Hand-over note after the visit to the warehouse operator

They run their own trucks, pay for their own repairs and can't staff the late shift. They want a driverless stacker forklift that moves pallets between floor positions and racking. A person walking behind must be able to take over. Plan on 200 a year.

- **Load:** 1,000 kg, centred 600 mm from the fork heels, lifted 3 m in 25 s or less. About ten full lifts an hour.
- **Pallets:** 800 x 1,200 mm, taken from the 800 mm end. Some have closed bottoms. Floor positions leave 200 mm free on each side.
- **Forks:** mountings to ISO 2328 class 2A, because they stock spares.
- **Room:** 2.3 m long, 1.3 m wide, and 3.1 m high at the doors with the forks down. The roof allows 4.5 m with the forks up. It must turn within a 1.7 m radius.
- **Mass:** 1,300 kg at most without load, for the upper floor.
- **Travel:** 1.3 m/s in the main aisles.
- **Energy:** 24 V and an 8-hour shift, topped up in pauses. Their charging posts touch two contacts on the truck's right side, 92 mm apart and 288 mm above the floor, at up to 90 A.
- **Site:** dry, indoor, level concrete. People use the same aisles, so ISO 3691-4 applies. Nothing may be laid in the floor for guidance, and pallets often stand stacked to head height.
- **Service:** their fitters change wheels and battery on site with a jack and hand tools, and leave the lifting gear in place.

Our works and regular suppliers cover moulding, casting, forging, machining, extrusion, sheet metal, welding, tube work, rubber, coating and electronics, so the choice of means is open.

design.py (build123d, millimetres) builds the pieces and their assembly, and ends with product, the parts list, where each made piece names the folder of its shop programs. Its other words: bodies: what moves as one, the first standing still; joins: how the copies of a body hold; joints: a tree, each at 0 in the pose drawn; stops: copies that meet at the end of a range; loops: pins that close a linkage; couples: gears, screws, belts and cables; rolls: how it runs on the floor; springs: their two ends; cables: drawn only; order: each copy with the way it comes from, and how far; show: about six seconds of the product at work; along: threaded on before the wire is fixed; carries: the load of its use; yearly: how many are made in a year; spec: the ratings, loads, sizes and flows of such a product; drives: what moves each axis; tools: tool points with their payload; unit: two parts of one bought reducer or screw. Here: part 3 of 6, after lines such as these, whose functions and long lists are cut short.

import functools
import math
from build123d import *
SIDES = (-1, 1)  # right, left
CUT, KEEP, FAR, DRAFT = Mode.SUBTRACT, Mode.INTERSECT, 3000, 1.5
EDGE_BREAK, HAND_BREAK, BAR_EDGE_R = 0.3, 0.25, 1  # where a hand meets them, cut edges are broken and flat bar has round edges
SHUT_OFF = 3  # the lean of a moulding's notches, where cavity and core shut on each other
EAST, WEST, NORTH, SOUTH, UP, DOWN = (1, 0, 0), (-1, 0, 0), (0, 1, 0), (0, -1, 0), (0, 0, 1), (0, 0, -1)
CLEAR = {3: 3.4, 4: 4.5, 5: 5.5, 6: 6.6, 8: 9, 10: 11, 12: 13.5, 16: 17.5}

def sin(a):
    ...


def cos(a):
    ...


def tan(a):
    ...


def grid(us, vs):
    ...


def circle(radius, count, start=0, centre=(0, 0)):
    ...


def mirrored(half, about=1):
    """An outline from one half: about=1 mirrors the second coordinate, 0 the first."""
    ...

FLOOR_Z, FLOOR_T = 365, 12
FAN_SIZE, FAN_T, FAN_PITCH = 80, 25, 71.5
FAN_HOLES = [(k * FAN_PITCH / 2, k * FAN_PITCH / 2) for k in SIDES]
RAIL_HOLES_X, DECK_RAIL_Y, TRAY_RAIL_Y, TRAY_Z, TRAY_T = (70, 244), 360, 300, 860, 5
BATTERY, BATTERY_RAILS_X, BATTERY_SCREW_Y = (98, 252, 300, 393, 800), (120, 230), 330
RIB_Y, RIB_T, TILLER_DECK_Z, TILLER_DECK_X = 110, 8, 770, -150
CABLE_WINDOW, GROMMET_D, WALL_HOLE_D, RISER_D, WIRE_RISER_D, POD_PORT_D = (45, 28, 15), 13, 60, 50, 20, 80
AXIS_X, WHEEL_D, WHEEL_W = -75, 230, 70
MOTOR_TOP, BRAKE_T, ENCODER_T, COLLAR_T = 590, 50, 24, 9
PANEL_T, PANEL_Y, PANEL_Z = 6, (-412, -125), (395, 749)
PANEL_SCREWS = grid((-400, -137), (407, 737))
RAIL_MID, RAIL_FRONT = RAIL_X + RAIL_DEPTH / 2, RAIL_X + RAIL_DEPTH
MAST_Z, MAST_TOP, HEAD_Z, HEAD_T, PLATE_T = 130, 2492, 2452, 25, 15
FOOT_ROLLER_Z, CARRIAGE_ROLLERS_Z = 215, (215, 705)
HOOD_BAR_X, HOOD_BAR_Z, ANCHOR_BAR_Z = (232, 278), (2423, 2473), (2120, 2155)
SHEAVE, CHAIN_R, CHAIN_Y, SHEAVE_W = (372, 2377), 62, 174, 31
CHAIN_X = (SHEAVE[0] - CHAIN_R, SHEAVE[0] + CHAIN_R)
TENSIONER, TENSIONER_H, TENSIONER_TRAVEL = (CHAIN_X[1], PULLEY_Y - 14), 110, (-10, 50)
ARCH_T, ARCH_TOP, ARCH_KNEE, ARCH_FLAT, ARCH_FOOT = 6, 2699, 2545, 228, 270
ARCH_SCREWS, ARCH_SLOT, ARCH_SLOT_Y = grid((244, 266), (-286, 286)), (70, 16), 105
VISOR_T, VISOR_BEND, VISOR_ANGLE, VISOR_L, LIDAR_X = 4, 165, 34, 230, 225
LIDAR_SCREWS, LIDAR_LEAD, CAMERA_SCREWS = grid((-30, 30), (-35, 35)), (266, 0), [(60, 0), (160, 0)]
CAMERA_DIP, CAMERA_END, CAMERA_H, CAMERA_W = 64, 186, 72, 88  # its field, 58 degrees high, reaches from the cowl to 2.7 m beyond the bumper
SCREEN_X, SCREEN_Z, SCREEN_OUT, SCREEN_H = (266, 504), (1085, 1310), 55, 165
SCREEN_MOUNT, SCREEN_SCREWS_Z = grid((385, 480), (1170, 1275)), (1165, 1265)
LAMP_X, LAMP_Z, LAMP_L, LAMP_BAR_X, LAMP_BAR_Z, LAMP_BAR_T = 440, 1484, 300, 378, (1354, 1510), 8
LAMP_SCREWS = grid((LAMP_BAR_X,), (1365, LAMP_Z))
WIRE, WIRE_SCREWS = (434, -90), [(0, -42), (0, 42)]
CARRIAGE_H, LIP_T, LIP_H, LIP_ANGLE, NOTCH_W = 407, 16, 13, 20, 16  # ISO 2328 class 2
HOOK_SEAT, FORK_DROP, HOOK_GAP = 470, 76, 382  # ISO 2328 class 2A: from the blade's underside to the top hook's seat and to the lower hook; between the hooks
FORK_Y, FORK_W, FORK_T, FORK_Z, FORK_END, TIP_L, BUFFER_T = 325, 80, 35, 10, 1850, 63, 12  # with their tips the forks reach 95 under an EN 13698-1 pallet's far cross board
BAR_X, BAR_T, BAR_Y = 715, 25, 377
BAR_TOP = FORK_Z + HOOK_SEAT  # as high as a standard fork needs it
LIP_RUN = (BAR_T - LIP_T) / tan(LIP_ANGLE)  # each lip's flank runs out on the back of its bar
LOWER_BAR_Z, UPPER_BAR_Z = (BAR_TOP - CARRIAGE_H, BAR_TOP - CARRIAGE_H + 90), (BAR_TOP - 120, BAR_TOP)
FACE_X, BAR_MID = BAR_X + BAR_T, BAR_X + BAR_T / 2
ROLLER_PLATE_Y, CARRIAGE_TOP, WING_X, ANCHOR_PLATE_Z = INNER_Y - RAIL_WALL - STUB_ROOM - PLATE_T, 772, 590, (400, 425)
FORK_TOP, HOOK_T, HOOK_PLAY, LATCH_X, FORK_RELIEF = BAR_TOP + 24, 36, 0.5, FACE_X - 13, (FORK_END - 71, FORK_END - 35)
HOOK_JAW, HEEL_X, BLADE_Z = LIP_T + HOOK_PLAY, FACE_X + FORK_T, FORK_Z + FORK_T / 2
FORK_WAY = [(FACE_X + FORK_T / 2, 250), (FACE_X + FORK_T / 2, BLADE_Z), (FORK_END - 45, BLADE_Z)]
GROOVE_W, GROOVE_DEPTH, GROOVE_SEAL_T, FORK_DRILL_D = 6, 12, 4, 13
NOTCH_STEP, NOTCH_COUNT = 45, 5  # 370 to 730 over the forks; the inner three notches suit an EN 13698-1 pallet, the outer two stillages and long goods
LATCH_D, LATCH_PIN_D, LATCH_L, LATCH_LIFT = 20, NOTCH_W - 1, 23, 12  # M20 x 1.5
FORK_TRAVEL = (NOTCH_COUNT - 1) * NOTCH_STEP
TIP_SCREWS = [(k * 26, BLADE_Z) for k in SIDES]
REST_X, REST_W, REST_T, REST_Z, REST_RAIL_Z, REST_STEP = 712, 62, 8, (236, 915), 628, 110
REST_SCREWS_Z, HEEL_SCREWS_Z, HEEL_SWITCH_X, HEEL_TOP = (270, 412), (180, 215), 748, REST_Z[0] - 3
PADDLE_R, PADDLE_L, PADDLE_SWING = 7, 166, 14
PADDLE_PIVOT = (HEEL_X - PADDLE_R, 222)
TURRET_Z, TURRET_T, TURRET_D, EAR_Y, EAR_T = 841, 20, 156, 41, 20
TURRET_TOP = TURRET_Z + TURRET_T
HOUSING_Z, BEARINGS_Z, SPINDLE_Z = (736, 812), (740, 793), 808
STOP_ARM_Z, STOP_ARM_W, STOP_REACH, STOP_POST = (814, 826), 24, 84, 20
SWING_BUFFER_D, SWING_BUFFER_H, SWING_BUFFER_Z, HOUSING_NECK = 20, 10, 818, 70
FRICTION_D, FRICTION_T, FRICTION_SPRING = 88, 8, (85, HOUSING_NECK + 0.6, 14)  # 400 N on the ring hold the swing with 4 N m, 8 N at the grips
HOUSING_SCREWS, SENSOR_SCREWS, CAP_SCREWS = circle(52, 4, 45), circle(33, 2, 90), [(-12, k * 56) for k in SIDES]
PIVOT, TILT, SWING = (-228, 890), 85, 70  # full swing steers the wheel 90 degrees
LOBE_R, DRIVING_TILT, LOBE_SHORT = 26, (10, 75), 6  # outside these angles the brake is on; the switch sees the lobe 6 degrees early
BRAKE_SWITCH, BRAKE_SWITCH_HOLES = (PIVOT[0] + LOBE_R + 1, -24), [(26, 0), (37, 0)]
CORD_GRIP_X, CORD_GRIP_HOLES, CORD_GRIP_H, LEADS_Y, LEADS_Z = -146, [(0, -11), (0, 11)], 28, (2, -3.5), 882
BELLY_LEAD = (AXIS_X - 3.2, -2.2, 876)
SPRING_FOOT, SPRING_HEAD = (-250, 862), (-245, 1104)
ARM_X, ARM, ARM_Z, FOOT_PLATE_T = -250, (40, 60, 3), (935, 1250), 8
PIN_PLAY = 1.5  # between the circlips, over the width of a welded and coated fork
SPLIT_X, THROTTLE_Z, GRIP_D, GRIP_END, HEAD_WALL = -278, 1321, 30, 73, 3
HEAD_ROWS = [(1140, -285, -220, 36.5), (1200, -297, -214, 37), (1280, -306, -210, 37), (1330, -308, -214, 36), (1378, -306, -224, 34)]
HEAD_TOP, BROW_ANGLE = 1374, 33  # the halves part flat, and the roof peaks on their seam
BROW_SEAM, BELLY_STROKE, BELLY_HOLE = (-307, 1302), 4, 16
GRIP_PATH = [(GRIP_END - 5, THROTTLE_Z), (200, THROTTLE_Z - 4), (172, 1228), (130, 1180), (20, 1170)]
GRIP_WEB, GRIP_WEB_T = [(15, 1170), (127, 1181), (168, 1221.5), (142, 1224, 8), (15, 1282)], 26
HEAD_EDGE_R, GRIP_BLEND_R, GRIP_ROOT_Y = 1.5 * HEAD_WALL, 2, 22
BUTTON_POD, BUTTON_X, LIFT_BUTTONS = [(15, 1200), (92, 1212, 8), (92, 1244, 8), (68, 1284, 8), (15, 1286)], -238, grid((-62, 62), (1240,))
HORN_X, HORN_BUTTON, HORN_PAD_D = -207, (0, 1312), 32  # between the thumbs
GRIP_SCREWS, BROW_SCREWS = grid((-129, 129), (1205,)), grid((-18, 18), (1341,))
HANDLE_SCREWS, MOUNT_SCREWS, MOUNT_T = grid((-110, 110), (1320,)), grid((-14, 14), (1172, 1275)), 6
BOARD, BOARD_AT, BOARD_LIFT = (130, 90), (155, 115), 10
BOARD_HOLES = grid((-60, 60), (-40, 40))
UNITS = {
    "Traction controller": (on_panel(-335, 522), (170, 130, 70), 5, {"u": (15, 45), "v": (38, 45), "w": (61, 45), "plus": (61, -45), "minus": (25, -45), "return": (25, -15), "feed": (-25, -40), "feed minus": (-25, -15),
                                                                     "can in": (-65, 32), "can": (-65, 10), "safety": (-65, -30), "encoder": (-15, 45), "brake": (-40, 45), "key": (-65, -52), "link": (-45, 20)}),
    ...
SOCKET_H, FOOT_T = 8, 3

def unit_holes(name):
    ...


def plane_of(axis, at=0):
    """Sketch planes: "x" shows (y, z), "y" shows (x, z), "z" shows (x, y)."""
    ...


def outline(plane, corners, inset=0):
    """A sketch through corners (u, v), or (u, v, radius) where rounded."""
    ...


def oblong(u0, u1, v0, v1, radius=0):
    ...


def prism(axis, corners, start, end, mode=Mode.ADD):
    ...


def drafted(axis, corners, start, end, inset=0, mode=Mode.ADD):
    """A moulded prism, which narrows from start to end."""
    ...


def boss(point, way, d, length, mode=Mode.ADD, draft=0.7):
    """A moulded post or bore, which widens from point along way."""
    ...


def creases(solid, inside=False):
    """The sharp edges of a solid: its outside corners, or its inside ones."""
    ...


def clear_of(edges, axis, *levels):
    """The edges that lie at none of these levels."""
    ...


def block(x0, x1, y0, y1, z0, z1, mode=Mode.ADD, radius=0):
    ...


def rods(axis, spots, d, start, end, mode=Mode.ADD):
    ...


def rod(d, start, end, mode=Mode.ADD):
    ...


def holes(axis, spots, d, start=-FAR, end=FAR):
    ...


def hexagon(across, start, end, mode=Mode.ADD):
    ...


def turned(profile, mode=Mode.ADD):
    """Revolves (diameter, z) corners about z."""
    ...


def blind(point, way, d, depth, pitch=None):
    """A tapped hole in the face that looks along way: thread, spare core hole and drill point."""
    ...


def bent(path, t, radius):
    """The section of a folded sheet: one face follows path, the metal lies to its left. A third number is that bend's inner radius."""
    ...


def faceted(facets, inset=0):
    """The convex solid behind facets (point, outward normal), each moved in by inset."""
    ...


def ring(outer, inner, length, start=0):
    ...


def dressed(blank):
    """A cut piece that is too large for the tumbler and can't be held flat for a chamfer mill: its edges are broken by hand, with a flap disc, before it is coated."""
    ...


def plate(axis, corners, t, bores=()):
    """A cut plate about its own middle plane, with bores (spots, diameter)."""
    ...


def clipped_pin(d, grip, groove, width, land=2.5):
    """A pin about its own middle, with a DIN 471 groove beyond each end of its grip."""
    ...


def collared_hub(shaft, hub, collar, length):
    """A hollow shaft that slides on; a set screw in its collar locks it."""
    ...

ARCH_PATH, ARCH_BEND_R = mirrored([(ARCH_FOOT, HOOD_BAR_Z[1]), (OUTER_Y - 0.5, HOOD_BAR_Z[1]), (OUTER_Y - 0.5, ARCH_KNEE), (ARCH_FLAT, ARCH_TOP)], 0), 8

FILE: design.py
def make_arch():
    with BuildPart() as p:
        prism("x", bent(ARCH_PATH, ARCH_T, ARCH_BEND_R), *HOOD_BAR_X)
        fillet(clear_of(p.faces().filter_by(Plane.YZ).edges(), "y", -ARCH_FOOT, ARCH_FOOT), BAR_EDGE_R)
        holes("z", ARCH_SCREWS, 6, 0, ARCH_KNEE - 30)
        with BuildSketch(Plane.XY.offset(ARCH_TOP)) as slots:
            with Locations(*[(sum(HOOD_BAR_X) / 2, s * ARCH_SLOT_Y) for s in SIDES]):
                SlotOverall(*ARCH_SLOT, rotation=90)
        extrude(slots.sketch, -ARCH_T, mode=CUT)
        holes("z", [(LIDAR_X + x, y) for x, y in LIDAR_SCREWS if x > 0], CLEAR[6])
        holes("z", [LIDAR_LEAD], 9)
    return p.part


VISOR = Pos(VISOR_BEND, 0, ARCH_TOP) * Rot(0, -VISOR_ANGLE, 0) * Rot(0, 0, 180)  # x runs down its underside


def visor_as_cut():
    with BuildPart() as p:
        tip = (VISOR_BEND - VISOR_L * cos(VISOR_ANGLE), ARCH_TOP - VISOR_L * sin(VISOR_ANGLE))
        prism("y", bent([tip, (VISOR_BEND, ARCH_TOP), (282, ARCH_TOP)], VISOR_T, 4), -52, 52)
        holes("z", [(LIDAR_X + x, y) for x, y in LIDAR_SCREWS], CLEAR[6])
        holes("z", [LIDAR_LEAD], 9)
        with Locations(*[VISOR * Pos(*spot) for spot in CAMERA_SCREWS]):
            Cylinder(CLEAR[5] / 2, 20, mode=CUT)
    return p.part


def make_visor():
    return dressed(visor_as_cut())


def make_lidar():
    with BuildPart() as p:
        block(-50, 50, -50, 50, 0, 18, radius=10)
        fins = [c for z in (42, 50, 58) for c in ((88, z), (82, z), (82, z + 3), (88, z + 3))]
        turned([(0, 18), (88, 18), *fins, (88, 68), (76, 68), (76, 107, 37), (0, 107)])
        for x, y in LIDAR_SCREWS:
            blind((x, y, 0), DOWN, 6, 12)
    return p.part


CAMERA_PLUGS = [(-12, -20), (12, -20)]  # data, and the protective field's outputs
CAMERA_WINDOW = Plane((CAMERA_END - 15, 0, -46), x_dir=NORTH, z_dir=(cos(CAMERA_DIP - VISOR_ANGLE), 0, -sin(CAMERA_DIP - VISOR_ANGLE)))


def make_camera():
    """Its window is sunk between two cheeks and looks more steeply down than the visor."""
    with BuildPart() as p:
        prism("y", [(32, 0), (CAMERA_END, 0), (CAMERA_END, -CAMERA_H, 5), (56, -CAMERA_H, 8), (32, -46, 8)], -CAMERA_W / 2, CAMERA_W / 2)
        extrude(outline(CAMERA_WINDOW, oblong(3 - CAMERA_W / 2, CAMERA_W / 2 - 3, -CAMERA_H, CAMERA_H)), CAMERA_H, dir=CAMERA_WINDOW.z_dir, mode=CUT)
        with Locations(*[CAMERA_WINDOW.location * Pos(k * 16, 0) for k in SIDES]):
            Cylinder(13, 4)
        rods("x", CAMERA_PLUGS, 16, 20, 33)
        for x, y in CAMERA_SCREWS:
            blind((x, y, 0), UP, 5, 10)
    return p.part


SCREEN_T, BEZEL = 2, 8
SCREEN_Z0, SCREEN_INSIDE = SCREEN_Z[1] - 3 - SCREEN_H, (SCREEN_X[0] + SCREEN_T, SCREEN_X[1] - SCREEN_T)
SCREEN_PORTS, LAMP_PORT = [(322, -19), (344, -19)], (LAMP_X - 30, -16)


def make_screen_housing():
    with BuildPart() as p:
        z0, z1 = SCREEN_Z
        prism("x", bent([(-SCREEN_OUT, SCREEN_Z0 - 2), (-SCREEN_OUT, z0), (0, z0), (0, z1), (-SCREEN_OUT, z1)], SCREEN_T, SCREEN_T), *SCREEN_INSIDE)
        holes("y", SCREEN_MOUNT, CLEAR[6], -5, 0)
        holes("z", SCREEN_PORTS, GROMMET_D, 0, z0 + 4)
        holes("z", [LAMP_PORT], GROMMET_D, z1 - 4, FAR)
    return p.part


def make_screen_side():
    return plate("x", [(-SCREEN_OUT, SCREEN_Z[0], 4), (0, SCREEN_Z[0], 4), (0, SCREEN_Z[1], 4), (-SCREEN_OUT, SCREEN_Z[1])], SCREEN_T, [(grid((18 - SCREEN_OUT,), SCREEN_SCREWS_Z), CLEAR[4])])


def make_screen():
    with BuildPart() as p:
        x0, x1 = SCREEN_INSIDE
        prism("y", oblong(x0, x1, SCREEN_Z0, SCREEN_Z[1] - 3, 4), -SCREEN_OUT - 4, 28 - SCREEN_OUT)
        prism("y", oblong(x0 + BEZEL, x1 - BEZEL, SCREEN_Z0 + BEZEL, SCREEN_Z[1] - 3 - BEZEL, 1), -FAR, -SCREEN_OUT - 3, CUT)
        for x, way in ((x0, WEST), (x1, EAST)):
            for z in SCREEN_SCREWS_Z:
                blind((x, 18 - SCREEN_OUT, z), way, 4, 9)
    return p.part


LAMP_OUT, LAMP_WALL, LAMP_LEAD, LAMP_TAB = 20, 2.5, 44, 21


def lamp_body(wall):
    with BuildPart() as p:
        half = LAMP_L / 2 + 10
        drafted("y", mirrored([(LAMP_X + 14, -half, 5), (LAMP_X - 22, -half, 5), (LAMP_X - 44, 24 - half, 5)]), 0, wall - LAMP_OUT, wall)
        fillet(clear_of(creases(p.part), "y", 0), 1.5 * LAMP_WALL - wall)
    return p.part


def lamp_notch():
    """The lead's way in, through either end."""
    with BuildPart() as p:
        prism("z", [(LAMP_X - 37, 0), (LAMP_X - 36, -16.5), (LAMP_X - 24, -16.5), (LAMP_X - 23, 0)], -LAMP_L, LAMP_L)
    return p.part


def make_lamp_holder():
    """Symmetric about z = 0, so that one piece serves both rails."""
    with BuildPart() as p:
        add(lamp_body(0))
        prism("y", oblong(368, LAMP_X, -LAMP_TAB, LAMP_TAB, 4), -LAMP_WALL, 0)
        fillet(creases(p.part, inside=True), LAMP_WALL / 2)
        add(lamp_body(LAMP_WALL), mode=CUT)
        add(lamp_notch(), mode=CUT)
        holes("y", grid((LAMP_X,), (-LAMP_LEAD, LAMP_LEAD)), 7)
        holes("y", [(LAMP_BAR_X, 0)], CLEAR[5])
    return p.part


def make_lamp_bar():
    """Clamps the lamp holder's tab to the rail."""
    with BuildPart() as p:
        prism("y", oblong(-12, 12, *LAMP_BAR_Z, 8), -LAMP_BAR_T, 0)
        block(-FAR, FAR, -LAMP_WALL, 0, LAMP_Z - LAMP_TAB - 0.3, LAMP_Z + LAMP_TAB + 0.3, CUT)
        holes("y", [(0, z) for _, z in LAMP_SCREWS], CLEAR[5])
    return p.part


def make_light_strip():
    with BuildPart() as p:
        block(LAMP_X - 10, LAMP_X + 10, -LAMP_OUT - 6, -LAMP_OUT, -LAMP_L / 2, LAMP_L / 2, radius=2)
    return p.part


WIRE_H = 85


def make_wire_encoder():
    with BuildPart() as p:
        block(-30, 30, -50, 50, 0, 4, radius=4)
        block(-32, 32, -30, 30, 4, WIRE_H - 12, radius=6)
        rod(12, WIRE_H - 12, WIRE_H)
        holes("z", WIRE_SCREWS, CLEAR[5])
    return p.part


def make_wire_eye():
    with BuildPart() as p:
        rod(6, 0, 12)
        hexagon(10, -14, 0)
    return p.part


# ================================================================ carriage
def make_roller_plate():
    with BuildPart() as p:
        foot, chin = MAST_Z + 5, FORK_Z + FORK_DROP + 4  # the lower hooks pass under the chin
        prism("y", [(385, foot, 10), (520, foot, 10), (565, chin, 10), (BAR_X - 20, chin), (BAR_X, LOWER_BAR_Z[0] + BAR_T), (BAR_X, LOWER_BAR_Z[1] - 3), (636, 215, 20), (636, 330, 20),
                    (BAR_X, UPPER_BAR_Z[0] + 8), (BAR_X, BAR_TOP - 30), (640, 470, 20), (610, CARRIAGE_TOP, 6), (385, CARRIAGE_TOP, 10)], -PLATE_T / 2, PLATE_T / 2)
        prism("y", oblong(490, 570, 230, 590, 35), -FAR, FAR, CUT)
        holes("y", grid((RAIL_MID,), CARRIAGE_ROLLERS_Z), 24.2)
    return p.part


def make_carriage_tie():
    return plate("x", oblong(-ROLLER_PLATE_Y, ROLLER_PLATE_Y, 670, CARRIAGE_TOP - 8), 12)


def make_carriage_wing():
    root = ROLLER_PLATE_Y + PLATE_T
    return plate("x", [(root, 636), (300, 608, 20), (345, 618, 25), (345, 720, 40), (305, CARRIAGE_TOP - 4, 20), (root, CARRIAGE_TOP - 4)], 12, [(grid((318,), (640, 664)), CLEAR[8])])


def make_anchor_plate():
    with BuildPart() as p:
        block(CHAIN_X[1] - 30, CHAIN_X[1] + 30, -ROLLER_PLATE_Y, ROLLER_PLATE_Y, 0, ANCHOR_PLATE_Z[1] - ANCHOR_PLATE_Z[0])
        holes("z", [(CHAIN_X[1], s * CHAIN_Y) for s in SIDES], CLEAR[16])
        holes("z", [WIRE], 6)
        holes("z", [TENSIONER], 8)
        for x, y, _ in unit_holes("Junction box"):
            blind((x, y, ANCHOR_PLATE_Z[1] - ANCHOR_PLATE_Z[0]), UP, 4, 10)
    return p.part


NOTCHES_Y = [s * (FORK_Y - k * NOTCH_STEP) for s in SIDES for k in range(NOTCH_COUNT)]
PALLET_CAMERA_SCREWS = [(BAR_MID, s * 52) for s in SIDES]


def make_upper_bar():
    with BuildPart() as p:
        low, high = UPPER_BAR_Z
        prism("y", [(BAR_X, low), (FACE_X, low), (FACE_X, high), (FACE_X - LIP_T, high), (BAR_X, high - LIP_RUN)], -BAR_Y, BAR_Y)
        for y in NOTCHES_Y:
            block(BAR_X, FACE_X, y - NOTCH_W / 2, y + NOTCH_W / 2, high - LIP_H, high, CUT)
        for s in SIDES:
            blind((BAR_MID, s * BAR_Y, REST_SCREWS_Z[1]), (0, s, 0), 10, 20)
    return p.part


def make_lower_bar():
    with BuildPart() as p:
        low, high = LOWER_BAR_Z
        prism("y", [(BAR_X, low + LIP_RUN), (FACE_X - LIP_T, low), (FACE_X, low), (FACE_X, high), (BAR_X, high)], -BAR_Y, BAR_Y)
        for x, y in PALLET_CAMERA_SCREWS:
            blind((x, y, high), UP, 5, 12)
    return p.part

def make_fork_stop():
    """The lower hooks meet its ends at the narrowest setting"""
    with BuildPart() as p:
        half = FORK_Y - FORK_TRAVEL - FORK_W / 2
        block(-8, 0, -half, half, 0, 60)
    return p.part


END_POST_W = 30


def make_end_post():
    with BuildPart() as p:
        block(-BAR_T / 2, BAR_T / 2, -END_POST_W / 2, END_POST_W / 2, LOWER_BAR_Z[1], UPPER_BAR_Z[0])
        holes("y", [(0, REST_SCREWS_Z[0])], 10)
        holes("y", grid((0,), HEEL_SCREWS_Z), 8)
    return p.part


def fork_groove(depth, mode=Mode.ADD):
    (x, top), (_, z), (end, _) = FORK_WAY
    half = GROOVE_W / 2
    prism("y", bent([(x - half, top), (x - half, z - half), (end, z - half)], GROOVE_W, 10), FORK_W / 2 - depth, FORK_W / 2, mode)


def make_fork():
    """A forged arm. The tip sensor's lead lies in a groove that is milled along the neutral axis of the left flank.
    At each end of it a straight cross drilling meets a short one from the shank's back or the blade's end."""
    with BuildPart() as p:
        top, (inlet, _, outlet) = FORK_Z + FORK_T, FORK_WAY
        prism("y", [(FORK_END, FORK_Z), (FACE_X, FORK_Z, 10), (FACE_X, FORK_TOP), (HEEL_X, FORK_TOP, 12), (HEEL_X, top, 22), (FORK_END, top)], -FORK_W / 2, FORK_W / 2)
        block(*FORK_RELIEF, -FAR, FAR, FORK_Z, FORK_Z + 5, CUT)
        fork_groove(GROOVE_DEPTH, CUT)
        holes("y", [inlet, outlet], FORK_DRILL_D, -FORK_DRILL_D / 2, FAR)
        holes("x", [(0, inlet[1])], FORK_DRILL_D - 1, FACE_X, inlet[0])
        holes("x", [(0, outlet[1])], FORK_DRILL_D - 1, outlet[0], FORK_END)
        for y, z in TIP_SCREWS:
            blind((FORK_END, y, z), EAST, 8, 20)
    return p.part


def make_groove_seal():
    """Resin, poured over the lead and struck off flush with the fork's flank"""
    with BuildPart() as p:
        fork_groove(GROOVE_SEAL_T)
        rods("y", FORK_WAY[::2], FORK_DRILL_D, FORK_W / 2 - GROOVE_SEAL_T, FORK_W / 2)
    return p.part


def hook_outline(back, throat, tip):
    """From the heights of its outer face, of its throat, and of its jaw's tip."""
    flank = FACE_X - HOOK_JAW - abs(tip - throat) * tan(LIP_ANGLE)
    return [(FACE_X, back), (FACE_X - HOOK_T, back), (FACE_X - HOOK_T, tip), (flank, tip), (FACE_X - HOOK_JAW, throat), (FACE_X, throat)]


def make_upper_hook():
    with BuildPart() as p:
        prism("y", hook_outline(FORK_TOP, BAR_TOP, FORK_Z + FORK_DROP + HOOK_GAP), -FORK_W / 2, FORK_W / 2)
        holes("z", [(LATCH_X, 0)], LATCH_D)
    return p.part


def make_lower_hook():
    top = FORK_Z + FORK_DROP
    return plate("y", hook_outline(top - 30, LOWER_BAR_Z[0] - HOOK_PLAY, top), FORK_W)


def make_fork_latch():
    with BuildPart() as p:
        rod(LATCH_D, -LATCH_L, 0)
        hexagon(22, 0, 3)
        rod(LATCH_PIN_D + 0.05, -LATCH_L, -2, CUT)
        rod(8.05, -2, 3, CUT)
    return p.part


def make_latch_pin():
    with BuildPart() as p:
        d, tip, shoulder_z = LATCH_PIN_D, -LATCH_L - LATCH_LIFT, -2 - LATCH_LIFT
        turned([(0, tip), (d - 2, tip), (d, tip + 1), (d, shoulder_z), (8, shoulder_z), (8, 3), (10, 3), (10, 22), (18, 24), (18, 28), (0, 28)])
    return p.part


TIP_BORE, TIP_THREAD, TIP_SINK, TIP_SENSOR_L = 18, 30, 9, 24  # M18 x 1
TIP_DRAIN, TIP_SENSOR_X = (28, 8), FORK_END + TIP_L - TIP_SENSOR_L - 3


def make_fork_tip():
    with BuildPart() as p:
        prism("y", [(0, 0), (TIP_L, 2), (TIP_L, FORK_T - 2), (0, FORK_T)], -FORK_W / 2, FORK_W / 2)
        screws = [(y, z - FORK_Z) for y, z in TIP_SCREWS]
        holes("x", screws, CLEAR[8])
        holes("x", screws, 15, TIP_L - TIP_SINK, FAR)
        holes("x", [(0, FORK_T / 2)], TIP_BORE - 1)
        holes("x", [(0, FORK_T / 2)], TIP_BORE, TIP_L - TIP_THREAD, FAR)
        holes("y", [TIP_DRAIN], 4)
    return p.part


def make_tip_buffer():
    return plate("x", oblong(-FORK_W / 2, FORK_W / 2, FORK_Z + 2, FORK_Z + FORK_T - 2, 3), BUFFER_T, [(TIP_SCREWS, 15), ([(0, BLADE_Z)], TIP_BORE)])


def make_tip_sensor():
    with BuildPart() as p:
        rod(TIP_BORE, 0, TIP_SENSOR_L)
    return p.part


REST_Y = BAR_Y + REST_T
REST_PATH, REST_BEND_R = mirrored([(REST_Y, REST_Z[0]), (REST_Y, REST_Z[1])], 0), 12


def make_backrest_frame():
    with BuildPart() as p:
        prism("x", bent(REST_PATH, REST_T, REST_BEND_R), REST_X, REST_X + REST_W)
        fillet(clear_of(p.faces().filter_by(Plane.YZ).edges(), "z", REST_Z[0]), BAR_EDGE_R)
        holes("y", grid((BAR_MID,), REST_SCREWS_Z), CLEAR[10])
        holes("y", [(REST_X + 36, 842), (REST_X + 22, 829), (REST_X + 36, 816)], 5.5)
    return p.part


def make_backrest_rail():
    with BuildPart() as p:
        block(0, 35, -BAR_Y, BAR_Y, -REST_T, 0)
    return p.part


def make_backrest_bar():
    with BuildPart() as p:
        block(0, 35, -REST_T / 2, REST_T / 2, 0, REST_Z[1] - REST_T - REST_RAIL_Z)
    return p.part


HEEL_SWITCH_SCREWS, HEEL_SWITCH_T, PADDLE_W, PADDLE_T = grid((HEEL_SWITCH_X,), (135, 194)), 19.5, 15, 5
HEEL_SWITCH_Y = BAR_Y + 6 + HEEL_SWITCH_T / 2


def make_heel_bracket():
    return plate("y", [(682, 112, 4), (HEEL_X, 112, 4), (HEEL_X, HEEL_TOP, 4), (710, HEEL_TOP, 4)], 6, [(grid((BAR_MID,), HEEL_SCREWS_Z), CLEAR[8]), (HEEL_SWITCH_SCREWS, 5)])


def make_heel_switch():
    with BuildPart() as p:
        face, (x, z), room = HEEL_X - PADDLE_T - 0.1, PADDLE_PIVOT, PADDLE_R + 0.5
        prism("y", [(736, 116, 3), (face, 116), (face, z - 12), (HEEL_X, z - PADDLE_R), (HEEL_X, HEEL_TOP), (740, HEEL_TOP, 3)], -HEEL_SWITCH_T / 2, HEEL_SWITCH_T / 2)
        block(x - room, FAR, -PADDLE_W / 2 - 0.1, PADDLE_W / 2 + 0.1, z - 12, z + room, CUT)
        rods("y", [PADDLE_PIVOT], 5, -HEEL_SWITCH_T / 2, HEEL_SWITCH_T / 2)
        holes("y", HEEL_SWITCH_SCREWS[:1], CLEAR[5])
        with BuildSketch(Plane.XZ) as slot:
            with Locations(HEEL_SWITCH_SCREWS[1]):
                SlotOverall(30, CLEAR[5], rotation=90)
        extrude(slot.sketch, HEEL_SWITCH_T, both=True, mode=CUT)
    return p.part


def make_heel_paddle():
    """About its pivot. A pallet that seats at the heels pushes it back flush with them."""
    with BuildPart() as p:
        rods("y", [(0, 0)], 2 * PADDLE_R, -PADDLE_W / 2, PADDLE_W / 2)
        prism("y", [(PADDLE_R, 0), (PADDLE_R - PADDLE_T, 0), (PADDLE_R - PADDLE_T, -PADDLE_L), (PADDLE_R, -PADDLE_L, 4)], -PADDLE_W / 2, PADDLE_W / 2)
        holes("y", [(0, 0)], 5.1)
    return p.part


def make_pallet_camera():
    with BuildPart() as p:
        block(-12, 12, -60, 60, 0, 4)
        block(-30, 10, -42, 42, 4, 44, radius=4)
        rods("x", [(-20, 24), (20, 24)], 20, 10, 12)
        holes("z", [(0, y) for _, y in PALLET_CAMERA_SCREWS], CLEAR[5])
    return p.part


# ================================================================ tiller
HOUSING_H, HOUSING_FLANGE = HOUSING_Z[1] - HOUSING_Z[0], TILLER_DECK_Z + FLOOR_T - HOUSING_Z[0]


def make_tiller_housing():
    with BuildPart() as p:
        h, f, lip, seat = HOUSING_H, HOUSING_FLANGE, BEARINGS_Z[0] - HOUSING_Z[0], SPINDLE_Z - HOUSING_Z[0]
        d = 51.98  # N7
        turned([(42, 0), (78, 0), (80, 1), (80, f), (122, f), (122, f + 10), (HOUSING_NECK, f + 10), (HOUSING_NECK, h), (53, h), (d, h - 0.5), (d, seat + 2.15), (55, seat + 2.15), (55, seat), (d, seat), (d, lip), (42, lip)])
        holes("z", HOUSING_SCREWS, CLEAR[8])
        for x, y in SENSOR_SCREWS:
            blind((x, y, 0), DOWN, 5, 11)
    return p.part


def make_bearing_spacer():
    return ring(51.8, 45, BEARINGS_Z[1] - BEARINGS_Z[0] - 15)


SENSOR_T = 18
SENSOR_Z = HOUSING_Z[0] - SENSOR_T
SPINDLE_END = SENSOR_Z - COLLAR_T


def make_spindle():
    with BuildPart() as p:
        seat, end, collar = BEARINGS_Z[0] - SPINDLE_Z, SPINDLE_END - SPINDLE_Z, TURRET_Z - SPINDLE_Z
        step, d = HOUSING_Z[0] - SPINDLE_Z, 25.01  # k5
        turned([(12, end), (19, end), (20, end + 0.5), (20, step), (24, step), (d, step + 0.5), (d, seat - 1.3), (23.9, seat - 1.3), (23.9, seat), (d, seat), (d, 0), (32, 0), (32, collar),
                (24, collar), (24, collar + TURRET_T - 2), (12, collar + TURRET_T - 2)])
    return p.part


def make_stop_arm():
    with BuildPart() as p:
        t = STOP_ARM_Z[1] - STOP_ARM_Z[0]
        rod(FRICTION_D + 2, 0, t)
        block(0, STOP_REACH, -STOP_ARM_W / 2, STOP_ARM_W / 2, 0, t)
        rod(32.3, 0, t, CUT)
    return p.part


POST_HOLE_Z = SWING_BUFFER_Z - TILLER_DECK_Z - FLOOR_T


def post_place(side):
    """The foot of a stop post's face, about the steering axis."""
    return Rot(0, 0, side * (SWING - 90)) * Pos(-STOP_ARM_W / 2 - SWING_BUFFER_H, side * (STOP_REACH - STOP_POST / 2))


def make_stop_post():
    with BuildPart() as p:
        block(-STOP_POST, 0, -STOP_POST / 2, STOP_POST / 2, 0, POST_HOLE_Z + SWING_BUFFER_D / 2)
        holes("x", [(0, POST_HOLE_Z)], 6)
    return p.part


def make_swing_buffer():
    with BuildPart() as p:
        turned([(0, -18), (6, -18), (6, 0), (SWING_BUFFER_D, 0), (SWING_BUFFER_D, SWING_BUFFER_H, 2), (0, SWING_BUFFER_H)])
    return p.part


def make_friction_ring():
    """A wave spring presses it up against the stop arm's hub; its two horns lie behind the stop posts, so that it can't turn."""
    with BuildPart() as p:
        back = -STOP_POST - 0.5
        horn = [(0, -45), (back, -14, 3), (back, 6, 3), (back - 14, 6, 3), (back - 14, -60, 20)]  # from a post's face
        rod(FRICTION_D, 0, FRICTION_T)
        prism("z", mirrored([(*tuple((post_place(1) * Pos(x, y)).position)[:2], *radius) for x, y, *radius in horn]), 0, FRICTION_T)
        rod(FRICTION_SPRING[1], 0, FRICTION_T, CUT)
    return p.part


def make_angle_sensor():
    with BuildPart() as p:
        rod(78, 0, SENSOR_T)
        rod(30.1, 0, SENSOR_T, CUT)
        holes("z", SENSOR_SCREWS, CLEAR[5])
    return p.part


def make_angle_rotor():
    return collared_hub(20, 30, 36, SENSOR_T)


EAR_OUT, TONGUE_X, EAR_X = EAR_Y + EAR_T / 2, -200, -136


def make_turret_base():
    with BuildPart() as p:
        rod(TURRET_D, 0, TURRET_T)
        block(TONGUE_X - AXIS_X, 0, -EAR_OUT, EAR_OUT, 0, TURRET_T)
        rod(24.2, 0, TURRET_T, CUT)
        holes("z", CAP_SCREWS, 5)
        for at, spots in ((BRAKE_SWITCH, BRAKE_SWITCH_HOLES), ((CORD_GRIP_X, 0), CORD_GRIP_HOLES)):
            for x, y in spots:
                blind((at[0] - AXIS_X + x, at[1] + y, TURRET_T), UP, 4, 9)
    return p.part


def make_cord_grip():
    with BuildPart() as p:
        block(-7, 7, -16, 16, 0, CORD_GRIP_H, radius=2)
        for y, d in zip(LEADS_Y, (6, 3)):
            holes("x", [(y, LEADS_Z - TURRET_TOP)], d)
        holes("x", [(BELLY_LEAD[1], BELLY_LEAD[2] - TURRET_TOP)], 3)
        holes("z", CORD_GRIP_HOLES, CLEAR[4])
    return p.part


def make_brake_switch():
    """Its face, at x = 0, stands 1 from the lobe of the right arm foot and 5 from its hub."""
    with BuildPart() as p:
        level = PIVOT[1] - TURRET_TOP
        rods("x", [((FOOT_PLATE_T - ARM[1]) / 2 - BRAKE_SWITCH[1], level)], 8, 0, 3)
        block(3, 19, -6, 6, 0, level + 7)
        block(19, 43, -6, 6, 0, 4)
        holes("z", BRAKE_SWITCH_HOLES, CLEAR[4])
    return p.part


def make_turret_ear():
    corners = [(EAR_X, TURRET_TOP), (EAR_X, 910), (-195, 931, 20), (-246, 931, 14), (-266, 902, 20), (-266, TURRET_Z + 1, 6), (TONGUE_X, TURRET_Z + 1), (TONGUE_X, TURRET_TOP)]
    return plate("y", corners, EAR_T, [([PIVOT], 20), ([SPRING_FOOT], 8)])


BRIDGE = (-216, -204, 915, 929)


def make_turret_bridge():
    with BuildPart() as p:
        block(0, BRIDGE[1] - BRIDGE[0], EAR_T / 2 - EAR_Y, EAR_Y - EAR_T / 2, 0, BRIDGE[3] - BRIDGE[2])
    return p.part


CAP_WALL, CAP_ROWS = 3, [(EAR_X - AXIS_X - 5, 46, 49), (-10, 38, 43), (35, 30, 29), (82, 22, 11)]
CAP_NOTCH = (24, 32)


@functools.cache
def cap_body(wall):
    with BuildPart() as p:
        loft([outline(plane_of("x", x), mirrored([(84, -8), (84, 6 - 1.3 * wall), (w - 0.4 * wall, h - wall, 12 - wall)], 0)) for x, w, h in CAP_ROWS])
        turned([(0, 0), (TURRET_D - 2 * wall, 0), (TURRET_D - 2 * wall - 120 * tan(DRAFT), 60), (0, 60)], KEEP)
        add(faceted([((EAR_X - AXIS_X + 0.5, 0, 0), (-cos(DRAFT), 0, sin(DRAFT)))], wall), mode=KEEP)
        fillet(clear_of(creases(p.part), "z", 0), 1.5 * CAP_WALL - wall)
    return p.part


def cap_notch():
    """The way out for the tiller's cable."""
    with BuildPart() as p:
        half, h = CAP_NOTCH
        prism("x", mirrored([(half + h * tan(SHUT_OFF), 0), (half, h, 5)], 0), -100, -50)
    return p.part


def make_turret_cap():
    with BuildPart() as p:
        for spot in CAP_SCREWS:
            boss((*spot, 0), UP, 16, 50)
        add(cap_body(CAP_WALL / 2), mode=KEEP)
        add(cap_body(0) - cap_body(CAP_WALL))
        fillet(creases(p.part, inside=True), CAP_WALL / 4)  # the bosses' roots
        add(cap_notch(), mode=CUT)
        holes("z", CAP_SCREWS, CLEAR[5])
        for spot in CAP_SCREWS:
            boss((*spot, CAP_WALL), UP, 11, 50, CUT)
    return p.part


def make_tiller_arm():
    with BuildPart() as p:
        a, b, t = ARM
        block(-a / 2, a / 2, -b / 2, b / 2, *ARM_Z, radius=4.5)
        block(t - a / 2, a / 2 - t, t - b / 2, b / 2 - t, *ARM_Z, CUT, 1.5)
        holes("y", [(SPRING_HEAD[0] - ARM_X, SPRING_HEAD[1])], 8)
    return p.part


def make_head_mount():
    return plate("x", oblong(-24, 24, MOUNT_SCREWS[0][1] - 12, MOUNT_SCREWS[-1][1] + 12, 4), MOUNT_T, [(MOUNT_SCREWS, 5)])


def make_arm_foot():
    """About the pivot. Its rear edge meets the spring's pin at full tilt, its front edge the bridge when upright."""
    pin = Vector(SPRING_FOOT) - Vector(PIVOT)
    edge = math.degrees(math.atan2(pin.Y, pin.X)) + 360 - TILT - math.degrees(math.asin(4 / pin.length))
    back, top, front = ARM_X - ARM[0] / 2 - PIVOT[0], ARM_Z[0] - PIVOT[1], BRIDGE[0] - PIVOT[0]
    with BuildPart() as p:
        prism("y", [(0, 0), (front, 0), (front, top), (back, top), (back, back * tan(edge))], -FOOT_PLATE_T / 2, FOOT_PLATE_T / 2)
        rods("y", [(0, 0)], 44, -FOOT_PLATE_T / 2, FOOT_PLATE_T / 2)
        lobe = [(0, 0), *[(2 * LOBE_R * cos(a), -2 * LOBE_R * sin(a)) for a in (DRIVING_TILT[0] + LOBE_SHORT, DRIVING_TILT[1] - LOBE_SHORT)]]
        extrude(outline(Plane.XZ, lobe) & Plane.XZ * Face(Wire.make_circle(LOBE_R)), FOOT_PLATE_T / 2, both=True)
        holes("y", [(0, 0)], 23)
    return p.part


def make_pivot_pin():
    return clipped_pin(19.96, 2 * EAR_OUT + PIN_PLAY, 19, 1.3)


def make_spring_foot_pin():
    return clipped_pin(7.96, 2 * EAR_OUT + PIN_PLAY, 7.6, 0.9, 1.6)


def make_spring_head_pin():
    return clipped_pin(7.96, ARM[1] + PIN_PLAY, 7.6, 0.9, 1.6)


SPRING_L = (Vector(SPRING_HEAD) - Vector(SPRING_FOOT)).length


GAS_L, GAS_STROKE, GAS_BODY, GAS_END = 245, 80, 122, 20


def gas_eye(x, way):
    block(x, x + way * (GAS_END - 3), -6.4, 6.4, -5, 5)
    rods("z", [(x, 0)], 16, -5, 5)
    rods("x", [(0, 0)], 14.4, *sorted((x + way * (GAS_END - 3), x + way * GAS_END)))
    holes("z", [(x, 0)], 8.1)


def make_spring_tube():
    with BuildPart() as p:
        end = GAS_END + GAS_BODY
        revolve(outline(Plane.XY, [(GAS_END, 0), (GAS_END, 9, 3.6), (end, 9, 1.8), (end, 4.1), (GAS_END + 6, 4.1), (GAS_END + 6, 0)]), Axis.X)
        revolve(Pos(end - 10.8, 9.6) * Face(Wire.make_circle(1.2)), Axis.X, mode=CUT)  # rolled in to hold the rod's guide
        gas_eye(0, 1)
    return p.part


def make_spring_rod():
    with BuildPart() as p:
        rods("x", [(0, 0)], 8, GAS_END + 8 + GAS_STROKE, GAS_L - GAS_END)
        gas_eye(GAS_L, -1)
    return p.part


THROTTLE_CASE, SENSOR_EAR_T, BOSS_FLOOR, BOSS_ROOT_R, BROW_THREAD = (13, 22, 12), 3, 3, 1, 9
GRIP_GAP, WING_WELL = 3, (7, 3.5)  # a grip that bends under the hand touches neither wing nor shaft
WING_Y, WING_WALL, HUB_D = (39, GRIP_END - GRIP_GAP), 2.5, 58
THROTTLE_END = WING_Y[1] - WING_WELL[1] - WING_WALL
WING_HUB_Y = THROTTLE_END - 10
PADDLES = [(-30, 11, 5), (24, 6), (58, 17, 6), (55, 32, 6), (11, 24.5), (-30, 32, 5)]


def ridge(z, back, front, side=1):
    """The facets of a roof (side -1: a keel) whose ridge lies on the seam of the head."""
    return [((SPLIT_X, 0, z), (k * sin(angle), 0, side * cos(angle))) for k, angle in zip(SIDES, (back, front))]


def head_pad(corners, x, wall):
    """A web or pod that rises from the seam to x."""
    with BuildPart() as p:
        drafted("x", corners, SPLIT_X, x - math.copysign(wall, x - SPLIT_X), wall)
        fillet(clear_of(creases(p.part), "x", SPLIT_X), HEAD_EDGE_R - wall)
    return p.part


def horn_pad(wall):
    with BuildPart() as p:
        boss((HORN_X - wall, *HORN_BUTTON), WEST, HORN_PAD_D - 2 * wall, 20, draft=DRAFT)
        fillet(p.faces().sort_by(Axis.X)[-1].edges(), HEAD_EDGE_R - wall)
    return p.part


def grip_wing(side, wall):
    with BuildPart() as p:
        with BuildLine(Plane.YZ.offset(SPLIT_X)) as path:
            FilletPolyline(*GRIP_PATH, radius=[40, 80, 40])
        spine = Wire(path.line.edges())
        sweep(Plane(spine @ 0, x_dir=EAST, z_dir=spine % 0) * Rot(0, 0, 90) * Face(Wire.make_circle(GRIP_D / 2 - wall)), spine)
        split(bisect_by=Plane((SPLIT_X, 0, 0), z_dir=(side, 0, 0)))
        prism("z", [(SPLIT_X, 0), (SPLIT_X, GRIP_END + wall), (SPLIT_X + side * 20, GRIP_END + wall + 1), (SPLIT_X + side * 20, 0)], 1295, FAR, CUT)
        fillet(max(clear_of(creases(p.part), "x", SPLIT_X), key=lambda edge: edge.center().Z), HEAD_EDGE_R - wall)
        add(head_pad(GRIP_WEB, SPLIT_X + side * GRIP_WEB_T / 2, wall))
        add(head_pad(BUTTON_POD, BUTTON_X if side > 0 else SPLIT_X - 7, wall))
        split(bisect_by=Plane((0, GRIP_ROOT_Y + wall, 0), z_dir=NORTH))
        if not wall:
            fillet(creases(p.part, inside=True), GRIP_BLEND_R)
    return p.part


@functools.cache
def head_body(side, wall):
    """The skin of the tiller head's front (side 1) or back, or with a wall the room under it."""
    def section(z, x0, x1, w):
        corner = lambda x, radius: (x, w - abs(x - SPLIT_X) * tan(DRAFT) - wall, radius - wall)
        return outline(plane_of("z", z), mirrored([corner(x0 + wall, 6), (SPLIT_X, w - wall), corner(x1 - wall, 10)]))

    wing = grip_wing(side, wall)
    with BuildPart() as p:
        loft([section(*row) for row in HEAD_ROWS])
        add(faceted(ridge(HEAD_TOP - 1.1 * wall, BROW_ANGLE, DRAFT) + ridge(HEAD_ROWS[0][0] + 0.5 + wall, DRAFT, DRAFT, -1)), mode=KEEP)
        split(bisect_by=Plane((SPLIT_X, 0, 0), z_dir=(side, 0, 0)))
        fillet(clear_of(creases(p.part), "x", SPLIT_X), HEAD_EDGE_R - wall)
        if side > 0:
            add(horn_pad(wall))
        add(wing)
        add(wing.mirror(Plane.XZ))
        if not wall:
            fillet(creases(p.part, inside=True), HEAD_WALL / 2)
    return p.part


def head_notches(side):
    """The ways through a half's rim: for the throttle's shaft, the belly switch and, in front, the arm."""
    notch = lambda floor, half: mirrored([(x, half + abs(floor - x) * tan(SHUT_OFF)) for x in (SPLIT_X, floor)])
    with BuildPart() as p:
        rods("y", [(SPLIT_X, THROTTLE_Z)], 8.5, -THROTTLE_END, THROTTLE_END)
        prism("z", notch(SPLIT_X + side * BELLY_HOLE / 2, BELLY_HOLE / 2), HEAD_TOP - 14, HEAD_TOP + 40)
        if side > 0:
            prism("z", notch(ARM_FACE, ARM[1] / 2 + 0.3), 1100, HEAD_ROWS[0][0] + 7)
    return p.part


def head_shell(side, bosses):
    """One half, with its bosses (y, z, diameter, distance of the tip from the seam)."""
    with BuildPart() as p:
        for y, z, d, tip in bosses:
            boss((SPLIT_X + side * tip, y, z), (side, 0, 0), d, 80)
        add(head_body(side, HEAD_WALL / 2), mode=KEEP)
        add(head_body(side, 0) - head_body(side, HEAD_WALL))
        roots = [edge for edge in creases(p.part, inside=True) if any(math.dist(tuple(edge @ 0.5)[1:], (y, z)) < d / 2 + 1 for y, z, d, _ in bosses)]
        fillet(roots, BOSS_ROOT_R)
        add(head_notches(side), mode=CUT)
    return p.part


BACK_SEATS = [(*spot, 0) for spot in GRIP_SCREWS] + [(*spot, SENSOR_EAR_T) for spot in BROW_SCREWS]
ARM_FACE = ARM_X + ARM[0] / 2
MOUNT_FACE, PILOT_L = ARM_FACE + MOUNT_T, 11


def make_head_back():
    with BuildPart() as p:
        add(head_shell(-1, [(y, z, 12, tip) for y, z, tip in BACK_SEATS] + [(y, z, 7, 0) for y, z in HANDLE_SCREWS]))
        x, z = BROW_SEAM
        prism("y", [(x - 3, z - 3), (x + 0.8, z), (x - 3, z + 3)], -FAR, FAR, CUT)
        holes("x", HANDLE_SCREWS, 2.8, SPLIT_X - PILOT_L, FAR)
        for y, z, tip in BACK_SEATS:
            holes("x", [(y, z)], 3.9)
            boss((SPLIT_X - tip - BOSS_FLOOR, y, z), WEST, 7.6, 50, CUT)
    return p.part


def make_head_front():
    with BuildPart() as p:
        add(head_shell(1, [(y, z, d, 0) for spots, d in ((GRIP_SCREWS, 7), (BROW_SCREWS, 9.5), (HANDLE_SCREWS, 12)) for y, z in spots] + [(y, z, 15, MOUNT_FACE - SPLIT_X) for y, z in MOUNT_SCREWS]))
        holes("x", GRIP_SCREWS, 2.8, -FAR, SPLIT_X + PILOT_L)
        holes("x", HANDLE_SCREWS, 3.9)
        for y, z in HANDLE_SCREWS:
            boss((SPLIT_X + BOSS_FLOOR, y, z), EAST, 7.6, 50, CUT)
        holes("x", BROW_SCREWS, 2.8)
        for y, z in BROW_SCREWS:
            boss((SPLIT_X + BROW_THREAD, y, z), EAST, 5.5, 70, CUT)
        holes("x", MOUNT_SCREWS, CLEAR[5])
        for y, z in MOUNT_SCREWS:
            boss((MOUNT_FACE + BOSS_FLOOR, y, z), EAST, 10, 30, CUT)
        holes("x", [*LIFT_BUTTONS, HORN_BUTTON], 16.2)
    return p.part


def make_push_button():
    with BuildPart() as p:
        turned([(0, -14), (16, -14), (16, 0), (22, 0), (22, 4, 2), (0, 4)])
    return p.part


def make_throttle_sensor():
    """Its ears are clamped between the bosses of the head's halves."""
    with BuildPart() as p:
        a, b, h = THROTTLE_CASE
        block(-a, a, -b, b, -h, h, radius=2)
        ears = [(y, z - THROTTLE_Z) for y, z in BROW_SCREWS]
        prism("x", oblong(-b - 1, b + 1, 6, ears[0][1] + 6, 3), -SENSOR_EAR_T, 0)
        holes("x", ears, 3.9)
        holes("y", [(0, 0)], 8.1)
    return p.part


def make_throttle_shaft():
    with BuildPart() as p:
        rods("y", [(0, 0)], 8, -THROTTLE_END, THROTTLE_END)
        for s in SIDES:
            block(3, 5, s * (WING_HUB_Y - 1), s * THROTTLE_END, -5, 5, CUT)
            blind((0, s * THROTTLE_END, 0), (0, s, 0), 3, 8)
    return p.part


def wing_body(wall):
    with BuildPart() as p:
        drafted("y", PADDLES, WING_Y[0], WING_Y[1] - wall, wall)
        boss((0, WING_Y[1] - wall, 0), SOUTH, HUB_D - 2 - 2 * wall, WING_Y[1] - WING_Y[0] - wall, draft=DRAFT)
        fillet(creases(p.part, inside=True), WING_WALL / 2 + wall)
        fillet(clear_of(creases(p.part), "y", WING_Y[0]), 1.5 * WING_WALL - wall)
    return p.part


def make_left_throttle_wing():
    """Slides onto the shaft's flat; a sunk screw holds it to the shaft's end."""
    with BuildPart() as p:
        add(wing_body(0))
        add(wing_body(WING_WALL), mode=CUT)
        boss((0, WING_HUB_Y, 0), NORTH, 13, WING_Y[1] - WING_HUB_Y - 1, draft=DRAFT)
        fillet(creases(p.part, inside=True), WING_WALL / 2)
        hub = THROTTLE_END - WING_HUB_Y
        boss((0, THROTTLE_END, 0), SOUTH, 8.15, hub, CUT)
        prism("z", [(3.1, THROTTLE_END), (5, THROTTLE_END), (5, WING_HUB_Y), (3.1 + hub * tan(0.7), WING_HUB_Y)], -3.5, 3.5)
        boss((0, THROTTLE_END + WING_WALL, 0), NORTH, *WING_WELL, CUT)
        holes("y", [(0, 0)], CLEAR[3])
    return p.part


def make_right_throttle_wing():
    with BuildPart() as p:
        mirror(make_left_throttle_wing(), Plane.XZ)
    return p.part


BELLY_FLANGE, BELLY_TOP = 11, HEAD_TOP + 2


def make_belly_switch():
    with BuildPart() as p:
        block(SPLIT_X - BELLY_FLANGE, SPLIT_X + BELLY_FLANGE, -BELLY_FLANGE, BELLY_FLANGE, HEAD_TOP - 16, BELLY_TOP)
        add(faceted(ridge(HEAD_TOP, BROW_ANGLE, DRAFT)), mode=CUT)
        block(SPLIT_X - 7.8, SPLIT_X + 7.8, -7.8, 7.8, HEAD_TOP - 16, BELLY_TOP)
        catch = HEAD_TOP - 1.1 * HEAD_WALL - 0.35
        prism("y", [(SPLIT_X + 8.6, catch), (SPLIT_X + 7.8, catch - 6), (SPLIT_X, catch - 6), (SPLIT_X, catch)], -5, 5)  # barb
        holes("z", [(SPLIT_X, 0)], 10.1, HEAD_TOP - 14, FAR)
    return p.part


def make_belly_cap():
    """The switch's spring holds it one stroke above the head's roof."""
    with BuildPart() as p:
        loft([outline(plane_of("z", z), oblong(x0, x1, -w, w, r)) for z, x0, x1, w, r in ((1360, -306, -224, 33, 7), (1379, -298, -224, 32, 9), (1388, -286, -227, 29, 12), (1393, -268, -236, 20, 11))])
        add(faceted(ridge(HEAD_TOP + BELLY_STROKE, BROW_ANGLE, DRAFT)), mode=CUT)
        room = BELLY_FLANGE + 0.3
        block(SPLIT_X - room, SPLIT_X + room, -room, room, 0, BELLY_TOP + BELLY_STROKE, CUT)
        rods("z", [(SPLIT_X, 0)], 10, HEAD_TOP - 14 + BELLY_STROKE, BELLY_TOP + BELLY_STROKE)
    return p.part


# ================================================================ electrics
PLUGS, PLUG_L, PLUG_TONGUE = {"Battery plug": (120, 216, 755, 795), "Charge plug": (186, 246, 585, 615)}, 50, 25
BATTERY_POSTS = {"plus": (140, 778), "minus": (170, 778), "control minus": (200, 784), "can": (200, 768), "charge plus": (231, 600), "charge minus": (201, 600)}


def plug_tongue(name, mode=Mode.ADD):
    (x0, x1, z0, z1), wall = PLUGS[name], 4 if mode == CUT else 3.98
    prism("y", oblong(x0 + wall, x1 - wall, z0 + wall, z1 - wall, 8 - wall), -BATTERY[2], PLUG_TONGUE - BATTERY[2], mode)


def make_battery():
    """Its sockets look at the right door, its handle at the left one, through which it slides out."""
    with BuildPart() as p:
        x0, x1, half, z0, z1 = BATTERY
        middle = (x0 + x1) / 2
        block(x0, x1, -half, half, z0, z1, radius=5)
        block(x0, x1, -BATTERY_SCREW_Y - 14, BATTERY_SCREW_Y + 14, z0, z0 + 5)
        prism("x", bent([(half, 620), (half + 50, 620), (half + 50, 510), (half, 510)], 10, 8), middle - 10, middle + 10)
        for name in PLUGS:
            plug_tongue(name, CUT)
        holes("z", grid(BATTERY_RAILS_X, (-BATTERY_SCREW_Y, BATTERY_SCREW_Y)), CLEAR[8])
    return p.part


def battery_plug(name):
    """A keyed connector with a bail to pull it by."""
    with BuildPart() as p:
        (x0, x1, z0, z1), back = PLUGS[name], -BATTERY[2] - PLUG_L
        prism("y", oblong(x0, x1, z0, z1, 5), back, -BATTERY[2])
        prism("y", bent([(x1 - 5, z0), (x1 - 5, z0 - 30), (x0 + 5, z0 - 30), (x0 + 5, z0)][::-1], 6, 4), back, back + 14)
        plug_tongue(name)
    return p.part


def make_control_panel():
    with BuildPart() as p:
        prism("x", oblong(*PANEL_Y, *PANEL_Z, 5), -PANEL_T, 0)
        holes("x", PANEL_SCREWS, CLEAR[6])
        holes("x", [h[1:] for name in PANEL_UNITS for h in unit_holes(name)], 5)
    return p.part


PANEL_UNITS = ["Traction controller", "Steering controller", "Main fuse", "Steering fuse", "Line contactor", "Pump controller"]
TRAY_UNITS = ["Computer", "Safety controller", "Converter", "Router", "Inertial sensor"]
BOARD_SPOTS = [(BOARD_AT[0] + x, BOARD_AT[1] + y) for x, y in BOARD_HOLES]


def make_control_tray():
    with BuildPart() as p:
        block(54, 260, -TRAY_RAIL_Y - 15, TRAY_RAIL_Y + 15, 0, TRAY_T, radius=5)
        holes("z", grid(RAIL_HOLES_X, (-TRAY_RAIL_Y, TRAY_RAIL_Y)), CLEAR[6])
        holes("z", [h[:2] for name in TRAY_UNITS for h in unit_holes(name)], 4)
        holes("z", BOARD_SPOTS, 3)
    return p.part

def unit_case(name):
    """A bought unit with a foot at each end and its keyed sockets on top."""
    with BuildPart() as p:
        _, (a, b, h), screw, sockets = UNITS[name]
        block(-a / 2, a / 2, -b / 2, b / 2, 0, h, radius=4)
        block(-a / 2 - 14, a / 2 + 14, -10, 10, 0, FOOT_T, radius=3)
        rods("z", list(sockets.values()), 14, h, h + SOCKET_H)
        holes("z", [(k * (a / 2 + 7), 0) for k in SIDES], CLEAR[screw])
    return p.part


def make_board():
    with BuildPart() as p:
        block(-BOARD[0] / 2, BOARD[0] / 2, -BOARD[1] / 2, BOARD[1] / 2, 0, 1.6)
        holes("z", BOARD_HOLES, 3.2)
    return p.part


def standoff(d, across, length, stud):
    with BuildPart() as p:
        hexagon(across, 0, length)
        rod(d, -stud, 0)
        rod(d, length - 2 * d, length, CUT)
    return p.part


def panel_device(profile, neck, nut):
    """A button, switch or aerial: the panel's face is z = 0, and its nut grips from below."""
    with BuildPart() as p:
        turned([*profile, (neck, 0), (neck, -nut), (0, -nut)])
    return p.part


def make_stop_collar():
    with BuildPart() as p:
        turned([(0, 5), (18.34, 5), (18.34, 11), (29.5, 11, 1.2), (29.5, 0), (22, 0), (22, -13), (0, -13)])
    return p.part


def make_stop_button():
    with BuildPart() as p:
        turned([(0, 39), (40, 39, 9.5), (40, 20, 1.5), (18.04, 20), (18.04, 10.2), (0, 10.2)])
    return p.part


def make_stop_nut():
    with BuildPart() as p:
        rod(29, -8, -2)
        holes("z", circle(14.5, 12), 2.9)
        holes("z", [(0, 0)], 22)
    return p.part


def make_stop_contacts():
    with BuildPart() as p:
        block(-14.75, 14.75, -14.75, 14.75, -19, -13, radius=2)
        for s in SIDES:
            block(s * 0.15, s * 9.85, -19, 19, -47, -19)
        for x, y in grid((-5, 5), (-19, 19)):
            block(x - 2.25, x + 2.25, y - 6, y + 6, -41.25, -36.75, CUT)
        holes("z", grid((-5, 5), (-14, 14)), 6.5, -47, -46)
    return p.part


def make_key_switch():
    return panel_device([(0, 16), (16, 16), (16, 6), (29, 6), (29, 0)], 22, 40)


def make_antenna():
    return panel_device([(0, 12), (86, 12, 6), (90, 0)], 16, 16)


def make_fan():
    with BuildPart() as p:
        block(-FAN_SIZE / 2, FAN_SIZE / 2, -FAN_SIZE / 2, FAN_SIZE / 2, 0, FAN_T, radius=4)
        rod(FAN_SIZE - 4, 0, FAN_T, CUT)
        rod(34, 2, FAN_T)
        for k in range(4):
            with Locations(Rot(0, 0, 90 * k) * Pos(27, 0, FAN_T - 1.5)):
                Box(25, 5, 3)
        holes("z", FAN_HOLES, CLEAR[4])
    return p.part


GUARD_T = 1.6
